**Background**

Many homes have blinds that are worked by a bead chain or cord. Their owners want to run them by phone, timer or remote, but don't want to buy new blinds. We need a smart blind chain motor: a drive that is fixed beside the window, pulls the existing chain, and is sold as a complete kit.

We make small household appliances, with our own moulding and assembly. Our suppliers cover casting, presswork, sheet bending, extrusion, turning, milling, gear cutting, sintering, forging, rubber, wire forming, printing and electronics.

**Goals**

- Move blinds of up to 10 kg with a drop of 3.5 m: 110 N on the chain and 1.35 N m at its wheel.
- Run a bead chain at 45 mm/s or more without load.
- Hold the blind at any height with the power off.
- Return to taught end positions within 5 mm, and stop when blocked.
- Take beads of 4.5 mm at a pitch of 6 or 12 mm, beads of 6 mm at 12 mm, and plain cord of 2 to 4 mm. The owner changes over without tools.
- Obey keys on the drive, a radio remote and Wi-Fi.
- Cost at most 18 euros per kit ex works, at 50,000 kits a year.

**Constraints**

- Mounted drive, with fixing and controls: at most 190 mm high, 60 mm wide and 60 mm out from the wall. Remote: at most 12 mm thick.
- Kit without its power supply: at most 450 g.
- Fixed with countersunk 3.5 mm screws to a wall or in a window recess. At least 20 mm of chain slack is taken up after mounting. Both strands together can pull 220 N upward.
- The drive takes 12 V and at most 14.4 W. The mains outlet (Europlug, EN 50075) is up to 2 m away.
- Dry rooms, 5 to 35 °C, IP20. Runs of up to two minutes, a few times a day.

**Design reasoning**

### What the chain asks for

Six 12 mm chords close a hexagon of 12 mm radius, so a wheel with six forks suits the 12 mm pitch. Twelve pockets suit the 6 mm pitch. Either way, one turn moves 72 mm of chain.

- Pull: 2π × 1.35 N m / 0.072 m = 118 N, against 110 N.
- Heaviest blind: 10 kg × 9.81 × 0.012 m = 1.18 N m, before its own roller gears it down.
- Speed: 45 mm/s needs 37.5 rpm.
- The wall fixing and its lock must hold 220 N.

### Fitting it into 60 mm

| Choice | Alternative | Why it loses | Taken |
|---|---|---|---|
| Motor's direction | Square to the wall | 4.3 fixing + 16.5 wheel bay + 37.8 motor + 2 front wall = 60.6 mm, with no gears yet | Along the body |
| Holding | Planetary gears and a brake | One more device to buy and switch | Worm that locks itself |
| Gearbox | Common bought worm unit, 46 x 32 mm | Gives about 0.4 N m for long | Our own case |
| Motor | Brushless | Needs a three-phase driver; short runs don't repay it under the cost aim | Brushed can motor |
| Chain types | One wheel for all | A 2.8 mm groove, which lets forks push 6 mm beads, can't take 4.5 mm beads inside the forks | Three wheels |
| Remote's cell | AAA | 10.5 + 1.3 floor + 1.4 face = 13.2 mm | CR2032 |

The body is 161 x 42 x 46 mm. From the top come the wheel with the gear case in front of it, the motor and the main board. A leg of the board runs up beside the motor.

### From 9,500 rpm to 45, without running back

The train is a single-start worm on 24 teeth, then 13 to 38, then 12 to 35: 205 to 1. After the supply diode, the wheel turns at 45 rpm without load.

The motor is of size 385, with a stall torque of 50 mN m. I estimate 44% efficiency for a train with a locking worm. Then 15 mN m × 205 × 0.44 = 1.35 N m, at 1.4 A and 30% of stall. The winding loses 1.4² × 2.8 Ω = 5.5 W. Two minutes of that warm the 75 g motor by about 20 K as a whole; the winding itself gets hotter, and how hot has to be tested. A bimetal cut-out on the can opens at 75 °C.

The worm's lead angle is atan(0.6/7) = 4.9°. It locks while friction at rest stays above about 0.08. Its thrust, about 25 N, goes into two ball bearings, so the motor's shaft only turns it.

The last stage has module 0.6. Its tooth force is 1.35 N m / 10.5 mm = 129 N, or about 84 MPa in the tooth root over 7.3 mm. The middle stage has module 0.5. At 0.6 its large gear would reach 11.8 mm from its axis, and the output shaft's surface is only 11.1 mm away.

### Keeping the chain's pull out of the screws

The wheel's middle overhangs its bush by 5.8 mm. With 220 N on the chain, that bush carries 220 × 32.5/23.7 = 302 N, or 8.4 MPa on 6 x 6 mm. Oiled sintered bronze takes about 10 MPa on so slow a shaft; wear at the bush's edge has to be tested.

The case's 14 mm pilot sits in a ring of the shell with 0.05 mm of play all round. Once the screws' countersinks give by that much, the ring takes the pull, so the four M3 screws mainly hold the case down.

The mass limit shapes the case. A solid zinc block of its size would weigh about 286 g, so it is a closed box with walls of about 1.3 mm, and 3.6 mm at the motor's end.

### A wheel the owner can change

A plastic bore on the shaft's two flats would see about 94 MPa at its edges. A steel driver therefore stays on the shaft, and six dogs in each wheel share the torque at about 6 MPa. The rear cover keeps the wheel on. Pressing its tongue between the chain's strands frees it.

### Hanging, tensioning and letting go

The back carries a T-shaped rail. The bracket's hooks enter where it is narrow and catch behind the wide part as the body is pulled down. One flange is 0.6 mm thicker, so a bracket fixed upside down doesn't take the drive.

A pawl clicks over a ratchet with a 3.9 mm pitch. It engages by 1.45 mm over a width of 11.4 mm: 220 N gives 13 MPa. Pushing the release rod by 7 mm drives two 15° wedges under the pawl and lifts it 1.8 mm, 0.35 mm more than it needs.

### What each piece is made of

| Pieces | Material | Process | What it asks of the shape |
|---|---|---|---|
| Shell, panel, keys, covers, bracket, remote's housing and holder | ABS | Injection moulding | Draft, even walls, slides only where needed |
| Pawl, release rod | Acetal | Injection moulding | Plain sliding faces |
| Chain wheels, LED windows | PC | Injection moulding | Wheels: slides that meet on ribs, wedges or forks |
| Gear case | Zinc | Die casting, seats machined | Draft, cored holes |
| Gear lid, motor plate | Galvanised steel DX51D | Stamping | Flat |
| Output gear, middle gear, wheel driver | Sintered steel | Pressing and sintering | One level |
| Worm, two pinions | 16MnCr5 | Turning, pinions hobbed; case-hardened | Worm's bearing seats ground, pinions' press seats knurled |
| Worm wheel | Phosphor bronze | Turning, hobbing | Hub on one side |
| Output shaft | 11SMnPb30 | Turning, flats milled | Steps from bar |
| Latch springs | Stainless steel 304 | Coiling | Closed ends |
| Motor pad | Foam | Die cutting | Flat |
| Boards | FR4 | Etching, reflow | Leaded parts on the main board's top |

The cost aim decides the large gears. At 50,000 a year a pressing tool pays, and hobbing each one doesn't. The worm wheel stays hobbed bronze, because it slides against steel.

### Power, position and commands

A bought adapter gives 12 V and 2 A through 2.3 m of lead, so no mains voltage enters the drive. The main board holds the fuse, reverse diode, 3.3 V converter, motor driver, controller, Wi-Fi module and 433 MHz receiver.

A 14-pole magnet on the motor's rear shaft passes two Hall sensors: 28 × 205 = about 5,700 counts per wheel turn. Six wires run from the Hall board to a keyed plug, two for the motor and four for the sensors. The cut-out lies in the motor's lead.

The driver limits the motor to 2 A, about 2 N m. The controller ends a move at the taught limits, on excess current, on missing pulses or after two minutes.

### Assembly and service

1. Lay the release rod, pawl and springs in the shell and screw on the latch cover.
2. Screw in the main board.
3. Build the gearmotor on the bench. The plate goes on the motor first and is then screwed to the case from outside.
4. Lower the gearmotor in, screw it from the wheel bay and plug in the harness.
5. Snap on the front panel with its keys and windows.
6. Fit a wheel and the rear cover.

For repair, a blade through the slots in the rear grooves frees the panel's side hooks.

### Check against the brief

| Target | Verdict |
|---|---|
| 110 N, 1.35 N m | To be tested; the calculation rests on an estimated efficiency of 44% |
| 10 kg, 3.5 m drop | To be tested: torque as above, and full travel in two minutes, estimated at 115 s, see below |
| 45 mm/s without load | Met: 54 mm/s with beads |
| Holds without power | To be tested with a run-in, greased worm |
| Within 5 mm | Beads: dog play is 0.8 mm, the rest to be tested; cord can slip and need new limits, a miss: see below |
| Stops when blocked | To be tested |
| All chains, no tools | Wheels provided; cord grip to be tested |
| Keys, remote, Wi-Fi | Provided; radio range to be tested |
| 190 x 60 x 60 mm | Met: 168.5 x 51 x 50.5 mm |
| Remote 12 mm | Met: 9 mm |
| 450 g | Estimated at 387 g; to be weighed |
| 3.5 mm screws, wall or recess | Met: two holes for each |
| 20 mm of slack | Met: seven clicks, 27 mm |
| 220 N upward | To be tested on shell, bracket and wall; the pawl's nose sees 13 MPa |
| 12 V, 14.4 W | Set by the driver's pulse width; to be tested |
| Outlet 2 m away | Met: 2.3 m; the Europlug is drawn with 4 mm pins 18.6 mm apart, and its supplier has to show that it meets EN 50075 |
| IP20 | Met: chain openings are 11.2 mm wide, too narrow for the 12 mm test finger and the 12.5 mm ball |
| Two-minute runs, 5 to 35 °C | To be tested, at 5 °C with stiff grease; driver estimated at 82 °C |
| 18 euros | Not costed; brushed motor, sintered gears and bought adapter serve it, but the whole kit has to be priced before release |

The weak spots follow from my own choices. Where they touch the brief, they stay open:

- At the full rated load the 14.4 W limit slows the wheel to an estimated 20 rpm. Two minutes then move only 2.9 m of chain. The load falls as the cloth winds up, but a 3.5 m blind may need a second command. If cloth is half the weight, a quarter of the load is gone halfway up, and the wheel turns at about 45 × (1 − 11/50) = 35 rpm. The lower half of the drop then takes at most 24.3 turns / 20 rpm = 73 s and the upper half 24.3 / 35 rpm = 42 s, together 115 s. That is close and rests on estimates, and a roller that gears the load down needs more chain than the drop, so the heaviest blind has to be timed.
- The train with its locking worm loses an estimated 56% of the motor's power.
- My mass budget was 345 g. The motor and the closed case take it over that.
- The rod pushes hard while the chain is tight. Pulling the drive down first unloads the pawl; the force without that has to be measured at 220 N.
- With the cord wheel, the cover's tongue has only 0.3 mm to spare when pressed. The tolerances of cover, catch and wheel have to be added up before the moulds are made.
- Cord that slips misses the 5 mm. The drive needs a sensor at the chain openings that finds each end position by a coloured mark on the cord. Three things have to be worked out: how it reads from the wheel bay's floor, 3.3 to 4.3 mm from the cord; which mark it can tell from a cord of any colour in sunlight; and how its wires pass the gear case, which leaves at most 0.5 mm at each side, 1.2 mm under it beside its pads and 2.1 mm over its lid. Its accuracy has to be tested, and it adds to the cost.
- There is no separate emergency stop. The stop key brakes the motor, and the slide switch's middle position cuts the drive; a risk assessment must settle whether that is enough.

I haven't yet put the cord's sensor into the model that follows. It holds up the release, because the brief asks for the 5 mm on cord too.

design.py (build123d, millimetres) builds the pieces and their assembly, and ends with product, the parts list, where each made piece names the folder of its shop programs. Its other words: bodies: what moves as one, the first standing still; joins: how the copies of a body hold; joints: a tree, each at 0 in the pose drawn; holds_by: the pair that keeps a setting, or hand, or load; stops: copies that meet at the end of a range; couples: gears, screws, belts and cables; followers: pushed along until they touch; springs: their two ends; cables: drawn only; order: each copy with the way it comes from, and how far; show: about six seconds of the product at work; beside: lies by the product; limbs: a latch, tab or flap that bends as part of its piece; yearly: how many are made in a year; spec: the ratings, loads, sizes and flows of such a product; turn: leaves its place by turning; drives: what moves each axis; tools: tool points with their payload. Part 1 of 3:

FILE: design.py
"""Wi-Fi drive for the bead chain of a blind, with its remote, wall bracket, remote holder, spare wheels and adapter.

The drive lies on its back: x runs across it, y from its top end (where the chain enters) down, z from its back to its front.
"""
import math

from build123d import *


SIDES = (-1, 1)
DRAFT, RIB_DRAFT = 1, 0.5
PLAY, ROOT = 0.2, 0.5  # between mouldings that move; radius of inside corners
TAPPING_PILOT, PILOT_DEEP, TAPPING_CLEAR, BOSS = 1.8, 7.5, 2.4, 4.6  # for 2.2 screws in plastic

# Body
LENGTH, WIDTH, DEPTH, CORNER = 161, 42, 46, 7
SEAM = 39  # where shell and front panel meet
WALL = 2
TONGUE, TONGUE_HIGH = 0.95, 1.5  # the step that locates the panel
EDGE, BEVEL = 0.8, (1.8, 0.8)  # the front's rim: wide and deep
BACK_HALF, RECESS = 18.7, 1.6  # the back lies sunk between the side walls
HEEL = 6  # radius at the side walls' top rear corner

# Wheel bay
BAY, BAY_FLOOR, BAY_END = 13.5, 1.8, 50.9
MOUTH_HALF, MOUTH_CORNER = 17.2, 1.5  # the opening for the chain
WINDOW_HALF, WINDOW_Y = 7.2, (2.6, 6.5)
CATCH_HALF, CATCH_TIP, CATCH_HIGH, CATCH_LEAD = 3.2, 3.1, 1.2, 0.8  # the ledge that the rear cover hooks behind
REST_WIDE, REST_YS = 1, ((7.5, 10.5), (45.5, 48.5))  # ribs that the rear cover lies on
WHEEL_Y = 20
GEARBOX_Z = 16.5

# T-rail on the back
RAIL_START, RAIL_STEP = 52.8, (98, 101)
RAIL_WIDE, RAIL_NARROW = 16.3, 13.7  # half widths
GROOVE_START = 54.5
RAIL_TOP, GROOVE_DEEP, GROOVE_TOP, CHANNEL_HALF = 3.4, 5.7, 7.4, 11.8
RAIL_KEY, RAIL_KEY_Y = 0.6, 55.2  # one flange is thicker, so that a bracket that hangs upside down doesn't take the drive

# Hooks of the front panel; depths count inward from the body's outline
LEDGE_FOOT, LEDGE_NECK, LEDGE_TIP, LEDGE_Z, LEDGE_HIGH = 2.6, 2.85, 3.4, 31, 2.6
HOOK_Y, SIDE_LEDGE_HALF, TOP_LEDGE_FROM = 127.5, 3, 3.8  # a slot in each rear groove forms a side ledge and lets a blade free its hook
HOOK_THICK, HOOK_LEG, HOOK_BAR = 1.1, 2.2, 2.2

# Keys and indicators
KEY_PITCH, KEY_Y, KEY_W, KEY_L, KEY_PROUD = 12, 107, 10, 9, 0.2
KEY_CORNER, KEY_OUTER_CORNER = 1, 3.5
KEY_XS = (KEY_PITCH, 0, -KEY_PITCH)  # up, stop, down
SYMBOL, SYMBOL_DEEP = 5.5, 0.3
LED_Y, LED_W, LED_L = 100, 8, 2.6
KEY_BASE, KEY_WALL, KEY_STEM = 42.2, 1.3, 3
ARM_W, ARM_T, ARM_ROOT, BAR_W = 4, 1, 124.5, 6
STAKE_D, STAKE_HEAD, STAKE_HIGH, STAKE_X = 2, 3.2, 0.8, 6
GUIDE_END, GUIDE_TIP, GUIDE_FLANGE = 35.8, (3.4, 2.2), (10.4, 1.2)  # light guide under each window
FLANGE_REACH, STUD_FROM, STUD_D, STUD_HEAD = 6, 4, 1.6, 2.6  # each window's flange is staked on a stud
SNUG = 0.04

# Bottom end
SOCKET_X, SOCKET_HOLE = -8.6, 10.5
SLIDER_X, SLIDER_SLOT = 5, (9, 2.4)
TAB_W, TAB_T, TAB_OUT = 8, 3, 7.5

# Latch, whose guides and wedges are greased
PAWL_Y, NOSE_W, NOSE_T = 76, 11.4, 2.2
NOSE_LAND, NOSE_PLAY = 0.7, 0.15
PAWL_L, PAWL_TOP, PAWL_SEAT, PAWL_WALL = 6.8, 10.6, 5, 1.2
LUG_L, PRONG_X, YOKE_Y = 3.2, (6, 8.4), (94, 97)  # the rod's two prongs lift the pawl by lugs beside its nose
RAMP, RAMP_IDLE, PRONG_TIP = 15, 0.3, 1
ROD_TRAVEL, ROD_ENTRY = 7, 10.4  # the rod is laid in so far up, and then slid out through the end wall
ROD_WINDOW, ROD_POST, POST_Y, ROD_GUIDE_Y = 3.4, 2, 99, (110, 118)
LATCH_ROOF, LATCH_COVER_T, LATCH_WALL = 12.6, 2, 1.5
LATCH_SCREWS = [(s * 11, 90) for s in SIDES]
SPRING_PEG = (2.9, 1.5)
PAWL_SPRING = dict(wire=0.35, outer=4, active_coils=6, free_length=12, fitted_length=LATCH_ROOF - PAWL_SEAT)
ROD_SPRING = dict(wire=0.3, outer=3, active_coils=16, free_length=20, fitted_length=16)
PAD_SIZE, PAD_T, PAD_CORNER, PAD_Y = 8, 1.5, 1, 82  # foam under the motor
SLOPE = math.tan(math.radians(RAMP))
PAWL_LIFT = (ROD_TRAVEL - RAMP_IDLE) * SLOPE
PAWL_FRONT = PAWL_Y - NOSE_T / 2
PAWL_END, PAWL_SPRING_Y = PAWL_FRONT + PAWL_L, PAWL_FRONT + PAWL_L / 2
LATCH_FRONT = PAWL_FRONT - NOSE_PLAY - LATCH_WALL

# Rear cover
COVER_T, COVER_BEND, COVER_GAP = 1.2, 3, 0.25
LIP_HALF, LIP_Y, LIP_T = 6, 3.3, 0.8  # the tongue between the two chain openings; pressed toward the wheel, it lets go
BARB, BARB_HIGH, BARB_LAND, COVER_END = 0.6, 2.4, 0.4, RAIL_START - 0.15
COVER_TAB, COVER_TAB_HIGH = 1.8, 4.6  # tabs that tuck behind the rail

# Wheels
WHEEL_D, WHEEL_T = 30, 10
WHEEL_Z = 3.2
SHAFT_D, SHAFT_FLATS = 6, 4.5
HUB_D, HUB_DEEP, SPOKES, SPOKE_W = 9.6, 2.2, 3, 1.5
DRIVER_D, DRIVER_ROOT, DRIVER_T, DRIVER_NOTCH = 13.4, 9.3, 5.5, 24  # the steel hub on the shaft; its notches, in degrees, take the wheel's dogs
DOGS, DOG_ANGLE, DOG_CORNER, DOG_DEEP, DOG_PLAY, BORE_PLAY = 6, 20, 0.25, 6.2, 0.4, 0.15
E_CLIP = dict(groove=4, outside=9, thick=0.7, mouth=3.3)  # DIN 6799 4 holds the driver on
DRUM_D, DRUM_WALL, DRUM_RIM = 19, 1.7, 2.8
FORKS, FORK_TAPER, FORK_CORNER, FORK_GRIP, FORK_MOUTH, FORK_SLOT = 6, 2, 1.2, 12, 6, 1.5
LARGE_WHEEL = dict(fork=5.5, blend=1.5, seat=17.4, gap=2.8)  # for beads of 6 at a pitch of 12
SMALL_WHEEL = dict(fork=7.8, blend=0.5, seat=18.3, gap=4.9)  # for beads of 4.5 at a pitch of 6 or 12
DIVIDERS, DIVIDER_REACH, DIVIDER_TIP, DIVIDER_FLANK, DIVIDER_SLOT = 12, 12.7, 0.5, 16, 1.8  # wedges between the small beads
SPOOL_DRUM, SPOOL_RIM, SPOOL_ROOT = 16, 1.2, 2.2
SPOOL_RIBS, RIB_REACH, RIB_TIP, RIB_NOTCH = 7, 12, 0.5, 1
CORD_FLANK = 25  # half the angle of the V
RIB_FLANK = 14  # the ribs are wedges, so that four slides draw off them

# Gearbox, about the output shaft and its mounting face
CASE_W, CASE_Y, CASE_HIGH, CASE_CORNER = 37, (-13.2, 34.5), 24.2, 2.4
CASE_WALL, CASE_END_WALL, CASE_POST, CASE_DRAFT, CASE_CORE_DRAFT = 1.3, 3.6, (4.5, 7.1), 0.7, 1.2
MOUNTS = [(s * 9, y) for y in (-8, 25) for s in SIDES]  # four M3 on 18 x 33
MOUNT_SCREW, MOUNT_BOSS, MOUNT_HIGH, MOUNT_PAD, MOUNT_CLEAR = 3, 6, 7.7, 7.6, 3.4
MOUNT_THREAD, MOUNT_DRILL, MOUNT_DRILLED = 5.75, 2.5, 6.5  # blind, so that no screw reaches a gear
MOUNT_L, MOUNT_HEAD, MOUNT_SINK = 8, 5.5, 6.3  # ISO 7046
PILOT_D, PILOT_OUT, PILOT_PLAY = 14, 2.5, 0.05
CASE_BUSH = dict(bore=SHAFT_D, d=10, length=6, flange=14, flange_t=2)  # flanged sintered bush 6 x 10 x 6
LID_BUSH = dict(bore=4, d=8, length=4, flange=12, flange_t=2)  # flanged sintered bush 4 x 8 x 4
LID_T, LID_SCREW, LID_CLEAR, LID_THREAD, LID_DRILL, LID_DRILLED = 1.2, 2, 2.2, 5.5, 1.6, 6.5
LID_SCREWS = [(s * (CASE_W / 2 - CASE_CORNER), y) for y in (CASE_Y[0] + CASE_CORNER, CASE_Y[1] - CASE_CORNER) for s in SIDES]
PLATE_T, PLATE_SCREWS, PLATE_EDGE = 1.2, [(-16, 2), (16, 13)], 2.3  # the motor's plate; x and z of its screws
PIN_D, PIN_L, PIN_Z, PIN_LEAD, PIN_DRILL, PIN_BOSS, PIN_PLAY = 3, 20, 7, 0.5, 2.8, 7, 0.04
SPACER_D, SPACER_BORE, SPACER_L = 6, 3.2, 2
END_PLAY, RUNNING, PIN_PRESS = 0.1, 0.03, 0.02

# Gears, greased for life
MODULE, FINE_MODULE, PRESSURE_ANGLE, SHIFT, BACKLASH = 0.6, 0.5, 20, 0.4, 0.08  # the middle stage has the fine module
WORM_WHEEL_TEETH, FIRST_TEETH, MIDDLE_TEETH, SECOND_TEETH, OUTPUT_TEETH = 24, 13, 38, 12, 35
OUTPUT_Z, OUTPUT_W, MIDDLE_Z, MIDDLE_W, COLLAR_D, BREAK = 10.3, 7.3, 18.1, 3.5, 8, 0.3
WORM_WHEEL_Y, WORM_WHEEL_W, WORM_WHEEL_HUB, WORM_WHEEL_HIGH, GEAR_BORE, METAL_PRESS = 25.1, 4, 9, 6.6, 5.5, 0.03
LEAD = math.pi * MODULE
RATIO = WORM_WHEEL_TEETH * MIDDLE_TEETH / FIRST_TEETH * OUTPUT_TEETH / SECOND_TEETH

# Worm, from its front end; it runs in two ball bearings, which take its thrust and side load
WORM_Y, WORM_THREAD, WORM_PITCH_D, WORM_BACKLASH = 16, (5.7, 12.1), 7, 0.06
WORM_NECK, WORM_COLLAR, WORM_RELIEF, WORM_SLOT = 4.2, 6, 2, (1.6, 3)
FRONT_BEARING, REAR_BEARING = dict(bore=3, outside=7, wide=3), dict(bore=5, outside=9, wide=3)  # 683 and MR95
BEARING_PRESS, PEDESTAL_WALL, PEDESTAL_HOLE, SHIM = 0.006, 1.1, 5.6, (7, 10, 0.2)
LEAD_ANGLE = math.degrees(math.atan(MODULE / WORM_PITCH_D))

# Motor of size 385, its cut-out and its encoder
MOTOR_X, MOTOR_Z = -4, 13
MOTOR_D, MOTOR_L, MOTOR_CAP, MOTOR_BOSS, MOTOR_BOSS_H, REAR_BOSS_H = 27.7, 37.8, 5.5, 10, 2, 2.5
MOTOR_SHAFT, MOTOR_OUT, MOTOR_REAR, MOTOR_FLATS = 2.3, 5, 4.5, 1.5
MOTOR_PITCH, MOTOR_CLOCK, MOTOR_SCREW, MOTOR_THREAD, MOTOR_CLEAR, MOTOR_POCKET = 16, 120, 2.5, 3.5, 2.7, (5, 1.7)
TAG_R, TAG, TAG_HOLE = 9.1, (0.4, 2, 3.5), 2.2
CUTOUT, CUTOUT_FROM, CUTOUT_LEADS = (13.5, 5.4, 2.4), 16, 2.8
MAGNET_D, MAGNET_BORE, MAGNET_T, MAGNET_GAP = 16, 2.2, 1.5, 2.8
HALL_D, HALL_T, HALL_HOLE, HALL_WIRE_HOLE, HALL_TAB = 25.5, 1, 10.4, 0.8, ((-22.4, 0), (-3, 8))
HALL_WIRES = [(x, y) for y in (1.5, 3.5, 5.5) for x in (-19, -21)]
MOTOR_RPM, WHEEL_TORQUE, CHAIN_PULL, VOLTS, DIODE_DROP = 9500, 1.35, 110, 12, 0.4

# Main board
BOARD_HALF, BOARD_Y, BOARD_TOP, BOARD_T, BOARD_CORNER = 17.3, (98.6, 158.3), 25.7, 1.6, 4.5
BOARD_LEG = (7, 21.6)  # beside the motor, for the converter
BOARD_SCREWS = [(-14.4, 115.5), (14.4, 115.5), (-14.4, 139.5), (14.4, 149.5)]
TACT_W, TACT_BODY, TACT_BUTTON, TACT_HIGH, TACT_TRAVEL, TACT_GAP = 6, 3.5, 3.5, 13, 0.25, 0.2
TACT_LEGS = [(s * 3.25, t * 2.25) for t in SIDES for s in SIDES]
SOCKET_Y, SOCKET_AXIS = 144.8, 6.5
SOCKET_TABS = [(0, 0, 0), (0, 6, 0), (-4.7, 3, 90)]  # centre pin, sleeve, switch: x, y and the turn of each slot
SLIDER_Y, SLIDER_BODY, SLIDER_LEVER, SLIDER_THROW = 154.7, (10.6, 4.5, 4.4), (2, 4, 1.5), 2
SLIDER_PINS, SLIDER_LEGS = (-3, -1, 1, 3), (-5.1, 5.1)
HEADER_X, HEADER_Y, HEADER_PITCH, HEADER_BODY, PLUG_TOP = 6, 122, 2, (13.9, 4.5, 6), 8  # JST PH, 6 ways
HEADER_PINS = [HEADER_PITCH * (k - 2.5) for k in range(6)]
AERIAL_AT, AERIAL_D, AERIAL_WIRE, AERIAL_PITCH, AERIAL_TURNS, AERIAL_Z = (-11.5, 135), 4.4, 0.6, 1.2, 12, 9
WIRE_D = 1.1

# Wall bracket, about the middle between its rails
BRACKET_X, BRACKET_L, BRACKET_T, BRACKET_CORNER = (-30, 21), 98, 4.3, 4
BRACKET_FLOOR, BRACKET_RIM, BRACKET_RIB = 2, 1.8, 1.2
FLANGE_HIGH, FLANGE_FOOT, FLANGE_TOP = 11.2, -21.2, -23.5
FLANGE_HOLE_Y, FLANGE_HOLE_Z, FLANGE_SINK = 36, 8.1, 10.2
WALL_HOLE_Y, WALL_HOLE, WALL_SINK, WALL_BOSS = 35, 3.8, 7.4, 9  # for countersunk screws of 3.5
RIB_XS, FIELD_END = (-12.3, -4.2, 4.2, 12.3), 23.6
HOOK_YS, HOOK_WALL, HOOK_CORNERS, SLOT_HALF, SLOT_FROM = (-14.5, 16), 1.9, (0.8, 2), 22, 12
SLIDE_PLAY, HOOK_PLAY = 0.25, 0.15
RATCHET_PITCH, RATCHET_TEETH, RATCHET_HALF, RATCHET_END_HALF, RATCHET_RIM = 3.9, 13, 9.6, 7.2, 1.3
RATCHET_DEEP, RATCHET_FLOOR, RATCHET_RAMP, RATCHET_ROUND = 1.7, 0.9, 2, 1.3
BRACKET_CORE = 2.3  # hollows in the wall side

# Remote
REMOTE_W, REMOTE_L, REMOTE_T, REMOTE_CORNER, REMOTE_RIM = 44.5, 128.5, 9, 6, 0.95
SLIT_PITCH, SLIT_L, SLIT_W = 13.7, 35.5, 0.7
REMOTE_KEYS = [SLIT_PITCH * (1.5 - k) for k in range(4)]  # up, stop, down, pair
MARK_W, MARK_LINE = 4, 0.7
KEY_RELIEF = 0.2  # the seam is wider beside the keys
REMOTE_WALL, REMOTE_FLOOR, FACE_T, FLEX_T, FACE_GAP, NUB_GAP = 1.7, 1.3, 1.4, 0.9, 0.12, 0.3
REMOTE_SCREWS = [(s * 17, t * 40) for t in SIDES for s in SIDES]
REMOTE_BOSS, REMOTE_BOSS_Z, REMOTE_SINK, REMOTE_SINK_Z, REMOTE_CLEAR, REMOTE_PILOT = 3.6, 3, 3.6, 1.6, 1.9, 1.35
REMOTE_BOARD, REMOTE_BOARD_Z, REMOTE_BOARD_T, REMOTE_PEG = (27, 122), 2.1, 1, 2
REMOTE_PEGS = [(10, 52), (-10, -26)]
REMOTE_TACT, CELL_Y, CELL_D, CELL_T = 4.3, -51.3, 20, 3.2  # CR2032; it slides out of its clip toward the keys
CLIP_W, CLIP_L, CLIP_HIGH, CLIP_T, CLIP_FOOT = 21, 14, 4.1, 0.25, 1.8

# Remote holder
HOLDER_L, HOLDER_W, HOLDER_BASE, HOLDER_LIP, HOLDER_WALL, HOLDER_BLEND = 38, 31, 2.3, 7, 1.5, 1.5
EAR_L, EAR_T, EAR_HOOK, TAPE_RECESS = 12.5, 1.2, 3.5, 0.9

# Adapter, about the middle of its plug's foot
ADAPTER_W, ADAPTER_Y, ADAPTER_DEEP, ADAPTER_CORNER, ADAPTER_TAPER = 38, (-57, 12), 24, 7, 9
ADAPTER_ROLL = 18
ADAPTER_EDGE, ADAPTER_FIELDS = 3, ((21, (-52, -27)), (25, (-22, -11)))
GRIP_YS, GRIP_R = [-20 - 5 * k for k in range(5)], 1.8
NOSE, NOSE_FLAT, NOSE_HIGH, PLUG_PITCH, PLUG_PIN, PLUG_SLEEVE, PLUG_TIP = (35.3, 13.7), 23, 18, 18.6, 4, 10, 9  # Europlug EN 50075
RELIEF_Z, RELIEF_L, RELIEF_SPINE = -9, 14.5, 1.2
ADAPTER_SEAM, PLUG_COLLAR = 0.4, (6, 0.8)
BARREL_D, BARREL_BORE, BARREL_L = 5.5, 2.1, 9.5  # DC plug 5.5 x 2.1
DC_GRIP, DC_GRIP_L, DC_TAIL = 10, 15, 8
LEAD_D = 3.2


def draw(sketch, height, draft=DRAFT, mode=Mode.ADD):
    """Extrudes a level sketch up or down; it narrows by its draft as it goes."""
    for face in sketch.faces():
        extrude(face if face.normal_at().Z * height > 0 else -face, abs(height), taper=draft, mode=mode)


def block(x, y, z, radius=0, draft=RIB_DRAFT, mode=Mode.ADD):
    """A rib, pad or pocket over the spans x, y and z, which narrows from z[0] toward z[1]."""
    with BuildSketch(Plane.XY.offset(z[0])) as outline:
        with Locations((sum(x) / 2, sum(y) / 2)):
            size = abs(x[1] - x[0]), abs(y[1] - y[0])
            RectangleRounded(*size, radius) if radius else Rectangle(*size)
    draw(outline.sketch, z[1] - z[0], draft, mode)


def posts(places, d, z, draft=RIB_DRAFT, mode=Mode.ADD):
    """Bosses, pins or holes of diameter d at z[0], which narrow toward z[1]."""
    with BuildSketch(Plane.XY.offset(z[0])) as outline:
        with Locations(*places):
            Circle(d / 2)
    draw(outline.sketch, z[1] - z[0], draft, mode)


def section(plane, points, span, mode=Mode.ADD):
    """Extrudes a polygon on Plane.YZ over a span of x, or one on Plane.XZ over a span of y."""
    way = Vector(1, 0, 0) if plane == Plane.YZ else Vector(0, 1, 0)
    with BuildSketch(Plane(way * span[0], x_dir=plane.x_dir, z_dir=plane.z_dir)) as outline:
        Polygon(*points, align=None)
    extrude(outline.sketch, span[1] - span[0], dir=way, mode=mode)


def turned(points, mode=Mode.ADD):
    """Revolves a polygon of (radius, z) about z."""
    with BuildSketch(Plane.XZ) as outline:
        Polygon(*points, align=None)
    revolve(outline.sketch, Axis.Z, mode=mode)


def level_edges(builder, z):
    return builder.edges().filter_by(lambda e: all(abs((e @ t).Z - z) < 0.001 for t in (0, 0.5, 1)))


def across(half, middle=0):
    return middle - half, middle + half


def lean(height, draft=DRAFT):
    return height * math.tan(math.radians(draft))


def polar(r, angle):
    return r * math.cos(math.radians(angle)), r * math.sin(math.radians(angle))


def body_outline(inset, z):
    with BuildSketch(Plane.XY.offset(z)) as outline:
        with Locations((0, LENGTH / 2)):
            RectangleRounded(WIDTH - 2 * inset, LENGTH - 2 * inset, CORNER - inset)
    return outline.sketch


def rail_outline():
    """The T-rail at its root: wide above, where the bracket's hooks hold it, and narrow below, where they enter."""
    flare = lean(GROOVE_DEEP - RECESS)
    half = [(RAIL_WIDE + flare, RAIL_START - flare), (RAIL_WIDE + flare, RAIL_STEP[0]), (RAIL_NARROW + flare, RAIL_STEP[1]), (RAIL_NARROW + flare, LENGTH)]
    with BuildSketch(Plane.XY.offset(GROOVE_DEEP)) as outline:
        Polygon(*half, *[(-x, y) for x, y in reversed(half)], align=None)
    return outline.sketch


def rail_windows():
    """The openings through which the mould's core forms the rail's flanges."""
    flare = lean(BAY + BAY_FLOOR - RAIL_TOP, RIB_DRAFT)
    inner, outer = RAIL_NARROW - flare, RAIL_WIDE + flare + 0.1
    with BuildPart(mode=Mode.PRIVATE) as windows:
        with BuildSketch(Plane.XY.offset(BAY + BAY_FLOOR)) as outline:
            Polygon((inner, RAIL_START - PLAY), (outer, RAIL_START - PLAY), (outer, RAIL_STEP[0] + PLAY), (inner, RAIL_STEP[1] + 3 * PLAY), align=None)
            mirror(about=Plane.YZ)
        draw(outline.sketch, RAIL_TOP - BAY - BAY_FLOOR, RIB_DRAFT)
        block((0, WIDTH), (RAIL_KEY_Y, LENGTH), (RAIL_TOP, RAIL_TOP + RAIL_KEY), draft=0, mode=Mode.SUBTRACT)
    return windows.part


def make_shell():
    bay_top = BAY + BAY_FLOOR
    back_inset = WIDTH / 2 - BACK_HALF
    with BuildPart() as shell:
        draw(body_outline(0, SEAM), -SEAM)
        fillet(shell.faces().sort_by(Axis.Z)[0].edges(), EDGE)
        extrude(body_outline(WALL - TONGUE, SEAM), TONGUE_HIGH)

        # the room inside: over the bay, over the grooves, and the channel behind the rail
        extrude(body_outline(WALL, SEAM), TONGUE_HIGH, mode=Mode.SUBTRACT)
        with BuildPart(mode=Mode.SUBTRACT):
            draw(body_outline(WALL, SEAM), RAIL_TOP - SEAM)
            block(across(WIDTH), (-WALL, RAIL_START), (0, bay_top), draft=0, mode=Mode.SUBTRACT)
            block(across(WIDTH), (0, GROOVE_START), (0, GROOVE_TOP), draft=0, mode=Mode.SUBTRACT)
            for s in SIDES:
                block((s * (CHANNEL_HALF - lean(GROOVE_TOP)), s * WIDTH), (0, LENGTH), (0, GROOVE_TOP), draft=DRAFT, mode=Mode.SUBTRACT)
            section(Plane.YZ, [(RAIL_START, GROOVE_TOP), (RAIL_START + lean(BAY), GROOVE_TOP), (RAIL_START, bay_top)], across(WIDTH), Mode.SUBTRACT)
            section(Plane.YZ, [(GROOVE_START, 0), (GROOVE_START + lean(GROOVE_TOP), 0), (GROOVE_START, GROOVE_TOP)], across(WIDTH), Mode.SUBTRACT)
        add(rail_windows(), mode=Mode.SUBTRACT)

        # the sunk back, the wheel bay and the two grooves
        with BuildPart(mode=Mode.SUBTRACT):
            draw(body_outline(back_inset, 0), BAY, RIB_DRAFT)
            with BuildSketch(Plane.XZ) as mouth:
                Trapezoid(2 * MOUTH_HALF, BAY, 90 - RIB_DRAFT, align=(Align.CENTER, Align.MIN))
                fillet(mouth.vertices().group_by(Axis.Y)[-1], MOUTH_CORNER)
            extrude(amount=-CORNER)
            draw(rail_outline(), RECESS - GROOVE_DEEP, mode=Mode.SUBTRACT)
            bulkhead = [(BAY_END - lean(BAY), BAY), (BAY_END, RECESS + COVER_T), (RAIL_START - 0.1, RECESS + COVER_T), (RAIL_START - 0.1, RECESS), (GROOVE_START, RECESS)]
            section(Plane.YZ, [*bulkhead, (GROOVE_START + lean(GROOVE_DEEP), GROOVE_DEEP), (LENGTH, GROOVE_DEEP), (LENGTH, BAY)], across(WIDTH), Mode.SUBTRACT)
        for s in SIDES:
            block((s * RAIL_NARROW, s * RAIL_WIDE), (BAY_END - 1, RAIL_START), (RECESS, COVER_TAB_HIGH + 2 * COVER_GAP), mode=Mode.SUBTRACT)
            for y in REST_YS:
                block((s * (BACK_HALF - REST_WIDE), s * (BACK_HALF + PLAY)), y, (BAY, RECESS + COVER_T))
        with BuildSketch(Plane.YZ):
            with Locations((back_inset + HEEL, HEEL)):
                Rectangle(2 * HEEL, 2 * HEEL, align=Align.MAX)
                Circle(HEEL, mode=Mode.SUBTRACT)
            with Locations((back_inset, HEEL)):
                Polygon((0, 0), (-back_inset, BAY - HEEL), (-back_inset, 0), align=None)
        extrude(amount=WIDTH, both=True, mode=Mode.SUBTRACT)

        # seat of the gearbox: the ring round its pilot takes the chain's pull
        mounts = [(x, WHEEL_Y + y) for x, y in MOUNTS]
        posts(mounts, MOUNT_PAD, (bay_top, GEARBOX_Z))
        posts([(0, WHEEL_Y)], PILOT_D + 2 * WALL + 1, (bay_top, GEARBOX_Z))
        posts([(0, WHEEL_Y)], PILOT_D + PLAY / 2, (GEARBOX_Z, BAY), 0, Mode.SUBTRACT)
        posts([(0, WHEEL_Y)], PILOT_D + 1, (GEARBOX_Z, GEARBOX_Z - 0.5), 45, Mode.SUBTRACT)
        posts(mounts, MOUNT_CLEAR, (BAY, GEARBOX_Z), 0, Mode.SUBTRACT)
        with Locations(*[(x, y, BAY) for x, y in mounts]):
            Cone(MOUNT_SINK / 2, MOUNT_CLEAR / 2, (MOUNT_SINK - MOUNT_CLEAR) / 2, align=(Align.CENTER, Align.CENTER, Align.MIN), mode=Mode.SUBTRACT)

        # the window in the bay's floor, the cover's catch in it, and the ledges for the panel's hooks
        block(across(WINDOW_HALF), WINDOW_Y, (BAY, bay_top), draft=0, mode=Mode.SUBTRACT)
        section(Plane.YZ, [(WALL, BAY), (CATCH_TIP, BAY), (CATCH_TIP, BAY + CATCH_HIGH), (WALL, BAY + CATCH_HIGH)], across(CATCH_HALF))
        section(Plane.YZ, [(CATCH_TIP - CATCH_LEAD, BAY), (CATCH_TIP, BAY), (CATCH_TIP, BAY + CATCH_LEAD)], across(CATCH_HALF), Mode.SUBTRACT)  # lead-in
        block(across(CATCH_HALF + PLAY), (WALL, CORNER / 2), (SEAM, BAY + CATCH_HIGH), mode=Mode.SUBTRACT)  # room for the barb
        ledge = [(LEDGE_NECK, LEDGE_Z), (LEDGE_TIP, LEDGE_Z), (LEDGE_TIP, LEDGE_Z + 0.5), (WALL - PLAY, LEDGE_Z + LEDGE_HIGH + 0.5)]
        for s in SIDES:
            section(Plane.YZ, [(WALL - PLAY, bay_top), (LEDGE_FOOT, bay_top), *ledge], (s * TOP_LEDGE_FROM, s * WINDOW_HALF))
            section(Plane.XZ, [(s * (WIDTH / 2 - d), z) for d, z in [(WALL - PLAY, GROOVE_TOP), (LEDGE_FOOT, GROOVE_TOP), *ledge]], across(SIDE_LEDGE_HALF, HOOK_Y))
            block((s * (WIDTH / 2 - LEDGE_FOOT), s * RAIL_WIDE), across(SIDE_LEDGE_HALF, HOOK_Y), (GROOVE_DEEP, GROOVE_TOP), draft=0, mode=Mode.SUBTRACT)

        # guides of the pawl and the release rod, and the post that stops the rod and bears its spring
        for y, way in ((PAWL_FRONT - NOSE_PLAY, -1), (PAWL_END + NOSE_PLAY, 1)):
            block(across(NOSE_W / 2), (y, y + way * LATCH_WALL), (RAIL_TOP, LATCH_ROOF))
        for s, (_, screw_y) in zip(SIDES, LATCH_SCREWS):
            for half, y in ((PRONG_X[1], (LATCH_FRONT, screw_y)), (TAB_W / 2, ROD_GUIDE_Y)):
                block((s * (half + PLAY), s * (half + PLAY + LATCH_WALL)), y, (RAIL_TOP, LATCH_ROOF))
        block(across(ROD_WINDOW / 2 - PLAY), (POST_Y, POST_Y + ROD_POST), (RAIL_TOP, RAIL_TOP + TAB_T), draft=0)
        posts(LATCH_SCREWS, BOSS, (RAIL_TOP, LATCH_ROOF))
        posts(LATCH_SCREWS, TAPPING_PILOT, (LATCH_ROOF, LATCH_ROOF - PILOT_DEEP), mode=Mode.SUBTRACT)
        block(across(NOSE_W / 2 + PLAY), across(NOSE_T / 2 + NOSE_PLAY, PAWL_Y), (RECESS, RAIL_TOP), draft=0, mode=Mode.SUBTRACT)

        # pillars of the main board, each tied to its wall
        under_board = BOARD_TOP - BOARD_T
        posts(BOARD_SCREWS, BOSS + PLAY, (GROOVE_TOP, under_board))
        for x, y in BOARD_SCREWS:
            block((x, math.copysign(WIDTH / 2 - WALL + PLAY, x)), across(0.7, y), (GROOVE_TOP, under_board - 4))
        posts(BOARD_SCREWS, TAPPING_PILOT, (under_board, under_board - PILOT_DEEP), mode=Mode.SUBTRACT)

        # socket, slide switch and release in the bottom end
        extrude(end_openings(), WALL + 1, dir=(0, -1, 0), mode=Mode.SUBTRACT)
    return shell.part


def end_openings():
    with BuildSketch(Plane.XZ.offset(-LENGTH)) as outline:
        with Locations((SOCKET_X, BOARD_TOP + SOCKET_AXIS)):
            Circle(SOCKET_HOLE / 2)
        with Locations((SLIDER_X, BOARD_TOP + SLIDER_BODY[2] / 2)):
            RectangleRounded(*SLIDER_SLOT, 0.5)
        with Locations((0, RAIL_TOP)):
            Rectangle(TAB_W + 2 * PLAY, TAB_T + PLAY, align=(Align.CENTER, Align.MIN))
    return outline.sketch


STAKES = [(s * STAKE_X, ARM_ROOT + BAR_W / 2) for s in SIDES]
HOOK_FACE = LEDGE_NECK + 0.05
HOOK_EYE = (LEDGE_Z - 0.05, LEDGE_Z + LEDGE_HIGH)


def key_outlines(grow, z):
    """The three keys; the row's two lower corners are rounder than the rest."""
    with BuildSketch(Plane.XY.offset(z)) as outlines:
        with Locations(*[(x, KEY_Y) for x in KEY_XS]):
            Rectangle(KEY_W + 2 * grow, KEY_L + 2 * grow)
        corners = outlines.vertices()
        lower = corners.group_by(Axis.Y)[-1].sort_by(Axis.X)
        outer = [lower[0], lower[-1]]
        fillet(outer, KEY_OUTER_CORNER + grow)
        fillet([corner for corner in corners if corner not in outer], max(KEY_CORNER + grow, ROOT))
    return outlines.sketch


def make_front_panel(staked=True):
    inside = DEPTH - WALL
    tip = HOOK_EYE[0] - HOOK_BAR
    with BuildPart() as panel:
        draw(body_outline(0, SEAM), DEPTH - SEAM)
        front = panel.faces().sort_by(Axis.Z)[-1]
        chamfer(front.edges(), *BEVEL, reference=front)
        fillet(panel.edges().group_by(Axis.Z)[-3], EDGE)
        chamfer(panel.faces().sort_by(Axis.Z)[0].edges(), 0.2)  # the seam shows as a fine line
        draw(body_outline(WALL, SEAM), inside - SEAM, mode=Mode.SUBTRACT)
        fillet(level_edges(panel, inside), ROOT)
        extrude(body_outline(WALL - TONGUE - 0.05, SEAM), TONGUE_HIGH + 0.1, mode=Mode.SUBTRACT)
        extrude(key_outlines(PLAY, inside), WALL, mode=Mode.SUBTRACT)
        with BuildSketch(Plane.XY.offset(inside)):
            with Locations(*[(x, LED_Y) for x in KEY_XS]):
                SlotOverall(LED_W, LED_L)
        extrude(amount=WALL, mode=Mode.SUBTRACT)

        # three loop hooks, each with a lead-in on its bar
        back, root = HOOK_FACE + HOOK_THICK, SEAM + TONGUE_HIGH + 0.1
        hook = [(back + lean(inside - tip, RIB_DRAFT), inside), (back, tip), (back - 0.5, tip), (HOOK_FACE, tip + 1.2), (HOOK_FACE - 0.1, root), (WALL - PLAY, root), (WALL - PLAY, inside)]
        with BuildPart():
            section(Plane.YZ, hook, across(WIDTH / 2))
            block(across(WINDOW_HALF + PLAY + HOOK_LEG + PLAY), (0, CORNER), (inside, tip), mode=Mode.INTERSECT)
            block(across(WINDOW_HALF + PLAY), (0, CORNER), HOOK_EYE, draft=0, mode=Mode.SUBTRACT)
        for s in SIDES:
            with BuildPart():
                section(Plane.XZ, [(s * (WIDTH / 2 - d), z) for d, z in hook], across(WIDTH / 2, HOOK_Y))
                block(across(WIDTH), across(SIDE_LEDGE_HALF + PLAY + HOOK_LEG + PLAY, HOOK_Y), (inside, tip), mode=Mode.INTERSECT)
                block(across(WIDTH), across(SIDE_LEDGE_HALF + PLAY, HOOK_Y), HOOK_EYE, draft=0, mode=Mode.SUBTRACT)

        # seats and studs for the key strip and the windows
        posts(STAKES, STAKE_HEAD + 1, (inside, KEY_BASE + ARM_T), 0)
        for places, d, head, z in ((STAKES, STAKE_D, STAKE_HEAD, KEY_BASE), ([(x, LED_Y - STUD_FROM) for x in KEY_XS], STUD_D, STUD_HEAD, inside - GUIDE_FLANGE[1])):
            if staked:
                posts(places, d, (inside, z), 0)
                posts(places, head, (z, z - STAKE_HIGH), 0)
            else:
                posts(places, d, (inside, z - STAKE_HIGH * (head / d) ** 2), 0)
    return panel.part


def make_key_strip():
    top = DEPTH + KEY_PROUD
    with BuildPart() as strip:
        draw(key_outlines(0, KEY_BASE), top - KEY_BASE)
        chamfer(strip.edges().group_by(Axis.Z)[-1], 0.2)
        draw(key_outlines(-KEY_WALL, KEY_BASE), top - KEY_WALL - SYMBOL_DEEP - KEY_BASE, mode=Mode.SUBTRACT)
        posts([(x, KEY_Y) for x in KEY_XS], KEY_STEM, (top - KEY_WALL, BOARD_TOP + TACT_HIGH + TACT_GAP), DRAFT)
        with BuildSketch(Plane.XY.offset(KEY_BASE)):  # springy arms on a bar
            with Locations(*[(x, KEY_Y + KEY_L / 2 - 0.5) for x in KEY_XS]):
                Rectangle(ARM_W, ARM_ROOT - KEY_Y, align=(Align.CENTER, Align.MIN))
            with Locations((0, ARM_ROOT)):
                Rectangle(2 * KEY_PITCH + ARM_W, BAR_W, align=(Align.CENTER, Align.MIN))
            with Locations(*STAKES):
                Circle((STAKE_D + 0.1) / 2, mode=Mode.SUBTRACT)
        extrude(amount=ARM_T)
        with BuildSketch(Plane.XY.offset(top)):  # up, stop and down, engraved
            for x, way in ((KEY_XS[0], 180), (KEY_XS[2], 0)):
                with Locations((x, KEY_Y)):
                    Triangle(a=SYMBOL, b=SYMBOL, c=SYMBOL, align=Align.CENTER, rotation=way)
            with Locations((KEY_XS[1], KEY_Y)):
                Rectangle(SYMBOL - 0.5, SYMBOL - 0.5)
        extrude(amount=-SYMBOL_DEEP, mode=Mode.SUBTRACT)
    return strip.part


def make_led_window():
    """A tinted window with its light guide; z = 0 is the panel's inner face."""
    with BuildPart() as window:
        with BuildSketch():
            SlotOverall(LED_W - SNUG, LED_L - SNUG)
        extrude(amount=WALL)
        chamfer(window.edges().group_by(Axis.Z)[-1], 0.2)
        block(across(GUIDE_FLANGE[0] / 2), (-FLANGE_REACH, LED_L / 2 + PLAY), (0, -GUIDE_FLANGE[1]), 0.5, 0)
        posts([(0, -STUD_FROM)], STUD_D + PLAY, (0, -GUIDE_FLANGE[1]), 0, Mode.SUBTRACT)
        with BuildSketch(Plane.XY.offset(-GUIDE_FLANGE[1])):
            Rectangle(LED_W, LED_L)
        with BuildSketch(Plane.XY.offset(GUIDE_END - DEPTH + WALL)):
            Rectangle(*GUIDE_TIP)
        loft()
    return window.part


def make_rear_cover():
    inner, end = RECESS + COVER_T, COVER_END
    hook, rim, back = BAY + CATCH_HIGH + 0.1, RECESS + COVER_BEND, LIP_Y + LIP_T
    with BuildPart() as cover:
        with BuildSketch(Plane.YZ):
            with Locations((LIP_Y, RECESS)):
                Rectangle(end - LIP_Y, COVER_BEND, align=Align.MIN)
            with Locations((LIP_Y + COVER_T, inner)):
                Rectangle(end, COVER_BEND, align=Align.MIN, mode=Mode.SUBTRACT)
        extrude(amount=BACK_HALF, both=True)
        corners = cover.edges().filter_by(Axis.X)
        fillet(corners.sort_by_distance((0, LIP_Y + COVER_T, inner))[0], 2 * ROOT)
        fillet(cover.edges().filter_by(Axis.X).sort_by_distance((0, LIP_Y, RECESS))[0], COVER_BEND - 0.1)
        extrude(body_outline(WIDTH / 2 - BACK_HALF + COVER_GAP, 0), BAY, mode=Mode.INTERSECT)
        with BuildPart():  # the tongue between the chain's strands ends in the catch
            section(Plane.YZ, [(LIP_Y, rim), (LIP_Y + COVER_T, rim), (back, hook), (LIP_Y - 0.1, hook)], across(WIDTH))
            block(across(LIP_HALF), (0, CORNER), (rim, hook), mode=Mode.INTERSECT)
        barb = [(CATCH_TIP - BARB, hook), (CATCH_TIP - BARB, hook + 0.3), (back - BARB_LAND, hook + BARB_HIGH), (back, hook + BARB_HIGH), (back, hook)]
        section(Plane.YZ, barb, across(CATCH_HALF - PLAY))  # its whole tip is a ramp, which meets the ledge while the cover still leans
        tab = [(BAY_END - 0.5, inner), (end, inner), (end, RAIL_TOP + 0.1), (RAIL_START + COVER_TAB, RAIL_TOP + 0.1), (RAIL_START + COVER_TAB, COVER_TAB_HIGH), (BAY_END, COVER_TAB_HIGH)]
        for s in SIDES:
            section(Plane.YZ, tab, (s * (RAIL_NARROW + COVER_GAP), s * (RAIL_WIDE - COVER_GAP)))
        posts([(0, WHEEL_Y)], HUB_D, (inner, WHEEL_Z - PLAY), 0)  # keeps the wheel on its shaft
    return cover.part


def prong_ramp(y):
    """The slope on which a prong meets its lug, as (y, z); it starts PRONG_TIP over the floor at y."""
    return [(y, RAIL_TOP), (y, RAIL_TOP + PRONG_TIP), (y + (TAB_T - PRONG_TIP) / SLOPE, RAIL_TOP + TAB_T)]


def make_pawl():
    """A tall box, guided between two walls, with its nose underneath and a lug on each side."""
    flare, half = lean(PAWL_TOP - RAIL_TOP, RIB_DRAFT), NOSE_W / 2
    with BuildPart() as pawl:
        block(across(PRONG_X[1]), (PAWL_FRONT - flare, PAWL_FRONT + LUG_L), (PAWL_TOP, RAIL_TOP))
        section(Plane.YZ, [*prong_ramp(PAWL_FRONT), (PAWL_END, RAIL_TOP)], across(WIDTH), Mode.SUBTRACT)
        block(across(half + flare), (PAWL_FRONT - flare, PAWL_END + flare), (PAWL_TOP, RAIL_TOP))
        posts([(0, PAWL_SPRING_Y)], PAWL_L - 2 * PAWL_WALL, (PAWL_TOP, PAWL_SEAT), mode=Mode.SUBTRACT)
        posts([(0, PAWL_SPRING_Y)], SPRING_PEG[0], (PAWL_SEAT, PAWL_SEAT + SPRING_PEG[1]), 5)
        tip, back = 0.05, PAWL_FRONT + NOSE_T
        section(Plane.YZ, [(PAWL_FRONT, RAIL_TOP), (PAWL_FRONT, tip), (PAWL_FRONT + NOSE_LAND, tip), (back, RECESS), (back, RAIL_TOP)], across(half))
    return pawl.part


def make_release_rod():
    end, top = LENGTH + TAB_OUT, RAIL_TOP + TAB_T
    with BuildPart() as rod:
        section(Plane.YZ, [*prong_ramp(PAWL_FRONT + RAMP_IDLE), (YOKE_Y[1], top), (YOKE_Y[1], RAIL_TOP)], across(PRONG_X[1]))
        block(across(PRONG_X[0]), (LATCH_FRONT, YOKE_Y[0]), (RAIL_TOP, top), ROOT, 0, Mode.SUBTRACT)
        block(across(TAB_W / 2), (YOKE_Y[0], end), (RAIL_TOP, top), draft=0)
        uprights = rod.edges().filter_by(Axis.Z).group_by(Axis.Y)
        fillet(uprights[-1] + uprights[-2], EDGE)
        block(across(ROD_WINDOW / 2), (POST_Y, POST_Y + ROD_POST + ROD_SPRING["fitted_length"]), (RAIL_TOP, top), draft=0, mode=Mode.SUBTRACT)  # for the spring
    return rod.part


def make_latch_cover():
    plate, over_rod, stop = (LATCH_ROOF, LATCH_ROOF + LATCH_COVER_T), RAIL_TOP + TAB_T + PLAY, YOKE_Y[0] - ROD_TRAVEL
    screw_x, screw_y = LATCH_SCREWS[1]
    with BuildPart() as cover:
        block(across(screw_x + BOSS / 2 + PLAY), (LATCH_FRONT, screw_y + BOSS / 2 + PLAY), plate, 1.5, 0)
        block(across(TAB_W / 2 + PLAY + LATCH_WALL), (LATCH_FRONT, ROD_GUIDE_Y[1]), plate, 1.5, 0)
        posts(LATCH_SCREWS, TAPPING_CLEAR, plate, 0, Mode.SUBTRACT)
        posts([(0, PAWL_SPRING_Y)], SPRING_PEG[0], (LATCH_ROOF, LATCH_ROOF - SPRING_PEG[1]), 5)
        block(across(LATCH_WALL / 2), (stop - 1, ROD_GUIDE_Y[1]), (LATCH_ROOF, over_rod))  # the keel holds rod and spring down
        block(across(TAB_W / 2), (stop - ROD_POST, stop + lean(LATCH_ROOF - over_rod, RIB_DRAFT)), (LATCH_ROOF, RAIL_TOP + PLAY))  # the stop for the rod's yoke
        chamfer(cover.edges().group_by(Axis.Z)[0].filter_by(Axis.X), 0.5)
    return cover.part


def make_spring(sizes):
    with BuildPart() as spring:
        with BuildSketch():
            Circle(sizes["outer"] / 2)
            Circle(sizes["outer"] / 2 - sizes["wire"], mode=Mode.SUBTRACT)
        extrude(amount=sizes["fitted_length"])
    return spring.part


def make_pawl_spring():
    return make_spring(PAWL_SPRING)


def make_rod_spring():
    return make_spring(ROD_SPRING)


def make_motor_pad():
    with BuildPart() as pad:
        block(across(PAD_SIZE / 2), across(PAD_SIZE / 2), (0, PAD_T), PAD_CORNER, 0)
    return pad.part


def notched_disc(d, root, notch, z):
    """A disc with a notch for each dog; the flanks are radial, so that dogs and driver meet flat."""
    with BuildSketch(Plane.XY.offset(z)) as outline:
        Circle(d / 2)
        with PolarLocations(0, DOGS):
            Polygon((0, 0), polar(d, -notch / 2), polar(d, notch / 2), align=None, mode=Mode.SUBTRACT)
        Circle(root / 2)
        fillet(outline.vertices(), DOG_CORNER)
    return outline.sketch


def wheel_hub(drum):
    """Hollows a wheel down to its web: hub and spokes on the outer side, the socket for the driver on the inner side."""
    socket, r, web = DRIVER_D + DOG_PLAY, (SHAFT_D - RUNNING + BORE_PLAY) / 2, WHEEL_T - DOG_DEEP
    with BuildPart(mode=Mode.PRIVATE) as hollow:
        with BuildSketch() as pockets:
            Circle(drum / 2 - DRUM_WALL)
            Circle(HUB_D / 2, mode=Mode.SUBTRACT)
            with PolarLocations(drum / 4, SPOKES):
                Rectangle(drum / 2, SPOKE_W, mode=Mode.SUBTRACT)
        draw(pockets.sketch, HUB_DEEP)
        draw(notched_disc(socket, DRIVER_ROOT + DOG_PLAY, DOG_ANGLE, WHEEL_T), -DOG_DEEP, RIB_DRAFT)
        posts([(0, 0)], socket + 2 * BREAK, (WHEEL_T, WHEEL_T - BREAK), 45)
    add(hollow.part, mode=Mode.SUBTRACT)
    turned([(0, 0), (r + lean(web, RIB_DRAFT), 0), (r, web - BREAK), (r + BREAK, web), (0, web)], Mode.SUBTRACT)


def driver_outline():
    return notched_disc(DRIVER_D, DRIVER_ROOT, DRIVER_NOTCH, 0)


def driver_bore(grow=0.0, z=0.0):
    """A slip fit on the shaft's two flats."""
    with BuildSketch(Plane.XY.offset(z)) as outline:
        Circle((SHAFT_D + RUNNING) / 2 + grow)
        Rectangle(SHAFT_FLATS + RUNNING + 2 * grow, DRIVER_D, mode=Mode.INTERSECT)
        fillet(outline.vertices(), BREAK + grow)
    return outline.sketch


def make_wheel_driver():
    with BuildPart() as driver:
        extrude(driver_outline(), DRIVER_T)
        extrude(driver_bore(), DRIVER_T, mode=Mode.SUBTRACT)
        for z, way in ((0, 1), (DRIVER_T, -1)):  # lead-ins, which end in a flat for the punches' edges
            draw(driver_bore(1.5 * BREAK, z), way * BREAK, 45, Mode.SUBTRACT)
    return driver.part


def make_driver_clip():
    with BuildPart() as clip:
        with BuildSketch():
            Circle(E_CLIP["outside"] / 2)
            Circle(E_CLIP["groove"] / 2, mode=Mode.SUBTRACT)
            Rectangle(E_CLIP["outside"], E_CLIP["mouth"], align=(Align.MIN, Align.CENTER), mode=Mode.SUBTRACT)
        extrude(amount=E_CLIP["thick"])
    return clip.part


def fork_groove(seat, gap):
    """A groove round the wheel, as (radius, z): narrow where the forks push the beads, then flared."""
    half = [(seat / 2 - lean(gap / 2), gap / 2), (FORK_GRIP, gap / 2 + 0.15), (WHEEL_D / 2, FORK_MOUTH / 2), (WHEEL_D, FORK_MOUTH / 2)]
    return [(r, WHEEL_T / 2 + h) for r, h in half] + [(r, WHEEL_T / 2 - h) for r, h in reversed(half)]


def star_wheel(fork, blend, seat, gap):
    """Six forks on a drum, in whose waist the beads sit."""
    tip, drum = WHEEL_D / 2 - 0.1, DRUM_D / 2
    with BuildPart(mode=Mode.PRIVATE) as wheel:
        with BuildSketch(Plane.XY.offset(WHEEL_T / 2)) as star:
            root, end = fork / 2 + lean(drum, FORK_TAPER), fork / 2 - lean(tip - drum, FORK_TAPER)
            with PolarLocations(0, FORKS):
                Polygon((0, -root), (tip, -end), (tip, end), (0, root), align=None)
            Circle(seat / 2)
            corners = star.vertices().sort_by_distance((0, 0, 0))
            fillet(corners[-2 * FORKS:], FORK_CORNER)
            fillet(corners[:2 * FORKS], blend)
        for z, way in ((0, 1), (WHEEL_T, -1)):
            draw(star.sketch, -way * WHEEL_T / 2)
            turned([(0, z), (drum - lean(DRUM_RIM), z), (drum, z + way * DRUM_RIM), (drum - 1.2, z + way * (DRUM_RIM + 1.2)), (0, z + way * (DRUM_RIM + 1.2))])
        turned(fork_groove(seat, gap), Mode.SUBTRACT)
        for z, way in ((0, 1), (WHEEL_T, -1)):
            turned([(WHEEL_D / 2 - 2, z), (WHEEL_D / 2 + 0.5, z), (WHEEL_D / 2 + 0.5, z + way)], Mode.SUBTRACT)
            with BuildSketch(Plane.XY.offset(z)) as slots:  # a flute down each fork keeps its wall even
                with PolarLocations((DRUM_D + WHEEL_D) / 4 - 0.8, FORKS):
                    SlotOverall((WHEEL_D - DRUM_D) / 2 - 1.6, FORK_SLOT)
            draw(slots.sketch, way * 1.2, 5, Mode.SUBTRACT)
        wheel_hub(DRUM_D)
    return wheel.part


def make_small_bead_wheel():
    """One bead lies in each fork and one between two forks; slotted wedges stand between them."""
    foot = SMALL_WHEEL["seat"] / 2 - 0.5
    root = DIVIDER_TIP / 2 + lean(DIVIDER_REACH - foot, DIVIDER_FLANK)
    with BuildPart() as wheel:
        with BuildSketch(Plane.XY.offset(WHEEL_T / 2)):
            with PolarLocations(0, DIVIDERS, start_angle=180 / DIVIDERS):
                Polygon((foot, -root), (DIVIDER_REACH, -DIVIDER_TIP / 2), (DIVIDER_REACH, DIVIDER_TIP / 2), (foot, root), align=None)
        extrude(amount=FORK_MOUTH / 2, both=True)
        turned(fork_groove(2 * foot - 1, DIVIDER_SLOT), Mode.SUBTRACT)
        add(star_wheel(**SMALL_WHEEL))
    return wheel.part


def make_large_bead_wheel():
    with BuildPart() as wheel:
        add(star_wheel(**LARGE_WHEEL))
    return wheel.part


def make_cord_wheel():
    drum, rim, mid = SPOOL_DRUM / 2, WHEEL_D / 2, WHEEL_T / 2
    with BuildPart() as wheel:
        with BuildSketch() as ribs:
            root = RIB_TIP / 2 + lean(RIB_REACH - drum + 1, RIB_FLANK)
            with PolarLocations(0, SPOOL_RIBS):
                Polygon((drum - 1, -root), (RIB_REACH, -RIB_TIP / 2), (RIB_REACH, RIB_TIP / 2), (drum - 1, root), align=None)
        extrude(amount=WHEEL_T)
        mouth = RIB_NOTCH / 2 + lean(rim - drum, CORD_FLANK)
        turned([(drum, mid - RIB_NOTCH / 2), (rim, mid - mouth), (rim, mid + mouth), (drum, mid + RIB_NOTCH / 2)], Mode.SUBTRACT)  # the V that grips the cord
        half = [(0, 0), (rim - 0.3, 0), (rim, 0.3), (rim, SPOOL_RIM), (drum, SPOOL_ROOT)]
        turned(half + [(r, WHEEL_T - z) for r, z in reversed(half)])
        wheel_hub(SPOOL_DRUM + 0.6)
    return wheel.part


def toward(a, b):
    return math.degrees(math.atan2(b[1] - a[1], b[0] - a[0]))


def meshing(turn, teeth, line, mate_teeth):
    """The turn at which a mate that lies along line from its gear fits between the gear's teeth."""
    return line + 180 + 180 / mate_teeth + (line - turn) * teeth / mate_teeth


WORM_WHEEL_AT = (MOTOR_X + (WORM_PITCH_D + MODULE * WORM_WHEEL_TEETH) / 2, WORM_WHEEL_Y)

LAST_STAGE, MIDDLE_STAGE, SPAN = MODULE * (SECOND_TEETH + OUTPUT_TEETH) / 2, FINE_MODULE * (FIRST_TEETH + MIDDLE_TEETH) / 2, math.hypot(*WORM_WHEEL_AT)
CLUSTER_AT = polar(LAST_STAGE, toward((0, 0), WORM_WHEEL_AT) - math.degrees(math.acos((LAST_STAGE**2 + SPAN**2 - MIDDLE_STAGE**2) / (2 * LAST_STAGE * SPAN))))
GEAR_PINS = [CLUSTER_AT, WORM_WHEEL_AT]
CLUSTER_TURN = meshing(0, OUTPUT_TEETH, toward((0, 0), CLUSTER_AT), SECOND_TEETH)
PINION_TURN = meshing(CLUSTER_TURN, MIDDLE_TEETH, toward(CLUSTER_AT, WORM_WHEEL_AT), FIRST_TEETH)
WORM_WHEEL_Z, GEAR_TOP = MOTOR_Z - WORM_WHEEL_W / 2, CASE_HIGH - SPACER_L - END_PLAY
PIN_BOSS_TOPS = (OUTPUT_Z - END_PLAY, WORM_WHEEL_Z - END_PLAY)
FIRST_PINION = dict(module=FINE_MODULE, teeth=FIRST_TEETH, face=GEAR_TOP - WORM_WHEEL_Z - WORM_WHEEL_HIGH, seat=WORM_WHEEL_HIGH)
SECOND_PINION = dict(module=MODULE, teeth=SECOND_TEETH, face=MIDDLE_Z - OUTPUT_Z, seat=GEAR_TOP - MIDDLE_Z)
WORM_WHEEL_TWIST = math.degrees(lean(WORM_WHEEL_W, LEAD_ANGLE) / (MODULE * WORM_WHEEL_TEETH / 2))
JOURNAL_Z, BUSH_PAD = CASE_HIGH - LID_BUSH["flange_t"] - END_PLAY, CASE_BUSH["length"] - CASE_BUSH["flange_t"] - PILOT_OUT
COLLAR_Z = BUSH_PAD + CASE_BUSH["flange_t"] + END_PLAY
SHAFT_END, SHAFT_TOP = WHEEL_Z - GEARBOX_Z, CASE_HIGH + LID_BUSH["length"] - LID_BUSH["flange_t"]
CLIP_Z = SHAFT_END + WHEEL_T - DOG_DEEP + END_PLAY
DRIVER_Z, CLIP_GROOVE = CLIP_Z + E_CLIP["thick"], E_CLIP["thick"] + 0.05
FLATS_END = DRIVER_Z + DRIVER_T + END_PLAY
MOTOR_Y = CASE_Y[1] + PLATE_T
SHIM_Y = MOTOR_Y - MOTOR_BOSS_H - SHIM[2]
WORM_L = SHIM_Y - END_PLAY - WORM_Y
WORM_SHOULDER = WORM_L - REAR_BEARING["wide"]
MOTOR_HOLES = [polar(s * MOTOR_PITCH / 2, MOTOR_CLOCK) for s in SIDES]


def gear_outline(module, teeth, shift, backlash=BACKLASH):
    """Involute teeth with round roots; the first one points along x."""
    angle = math.radians(PRESSURE_ANGLE)
    pitch = module * teeth / 2
    base, tip, root = pitch * math.cos(angle), pitch + module * (1 + shift), pitch - module * (1.25 - shift)
    involute = lambda a: math.tan(a) - a
    half = lambda r: math.degrees((module * (math.pi / 2 + 2 * shift * math.tan(angle)) - backlash / 2) / (2 * pitch) + involute(angle) - involute(math.acos(min(base / r, 1))))
    foot = root + module / 5
    radii = [foot + (tip - foot) * k / 5 for k in range(6)]
    with BuildSketch() as outline:
        with BuildLine():
            for k in range(teeth):
                at, step = 360 * k / teeth, 360 / teeth
                Spline(*[polar(r, at - half(r)) for r in radii])
                ThreePointArc(polar(tip, at - half(tip)), polar(tip, at), polar(tip, at + half(tip)))
                Spline(*[polar(r, at + half(r)) for r in reversed(radii)])
                ThreePointArc(polar(foot, at + half(foot)), polar(root, at + step / 2), polar(foot, at + step - half(foot)))
        make_face()
    return outline.sketch


def bore_through(d, high, lead=BREAK):
    """A bore along z with a lead-in at each end."""
    turned([(0, 0), (d / 2 + lead, 0), (d / 2, lead), (d / 2, high - lead), (d / 2 + lead, high), (0, high)], Mode.SUBTRACT)


def make_output_gear():
    with BuildPart() as gear:
        extrude(gear_outline(MODULE, OUTPUT_TEETH, -SHIFT), OUTPUT_W)
        bore_through(SHAFT_D - PIN_PRESS, OUTPUT_W)  # pressed on the shaft's knurl
    return gear.part


def make_middle_gear():
    with BuildPart() as gear:
        extrude(gear_outline(FINE_MODULE, MIDDLE_TEETH, -SHIFT), MIDDLE_W)
        bore_through(GEAR_BORE, MIDDLE_W)
    return gear.part


def make_pinion(module, teeth, face, seat):
    """Runs on its pin; the wheel of its stage is pressed on the knurled seat, up to the teeth."""
    r = (GEAR_BORE + METAL_PRESS) / 2
    with BuildPart() as gear:
        extrude(gear_outline(module, teeth, SHIFT), face)
        turned([(0, face), (r, face), (r, face + seat - BREAK), (r - BREAK, face + seat), (0, face + seat)])
        bore_through(PIN_D + PIN_PLAY, face + seat)
    return gear.part


def make_first_pinion():
    return make_pinion(**FIRST_PINION)


def make_second_pinion():
    return make_pinion(**SECOND_PINION)


def make_worm_wheel():
    # Helical teeth; the worm beds its throat into the bronze as the gearmotor is run in
    with BuildPart() as wheel:
        add(Solid.extrude_linear_with_rotation(gear_outline(MODULE, WORM_WHEEL_TEETH, 0, WORM_BACKLASH).face(), (0, 0, 0), (0, 0, WORM_WHEEL_W), WORM_WHEEL_TWIST))
        posts([(0, 0)], WORM_WHEEL_HUB, (WORM_WHEEL_W, WORM_WHEEL_HIGH), 0)
        bore_through(GEAR_BORE, WORM_WHEEL_HIGH)
    return wheel.part


WORM_TIP, WORM_ROOT = WORM_PITCH_D / 2 + MODULE, WORM_PITCH_D / 2 - 1.25 * MODULE
WORM_JOURNALS = [bearing["bore"] + BEARING_PRESS for bearing in (FRONT_BEARING, REAR_BEARING)]
WORM_GAP = LEAD / 2 + WORM_BACKLASH / 2 - 2 * lean(1.25 * MODULE, PRESSURE_ANGLE)  # at the root
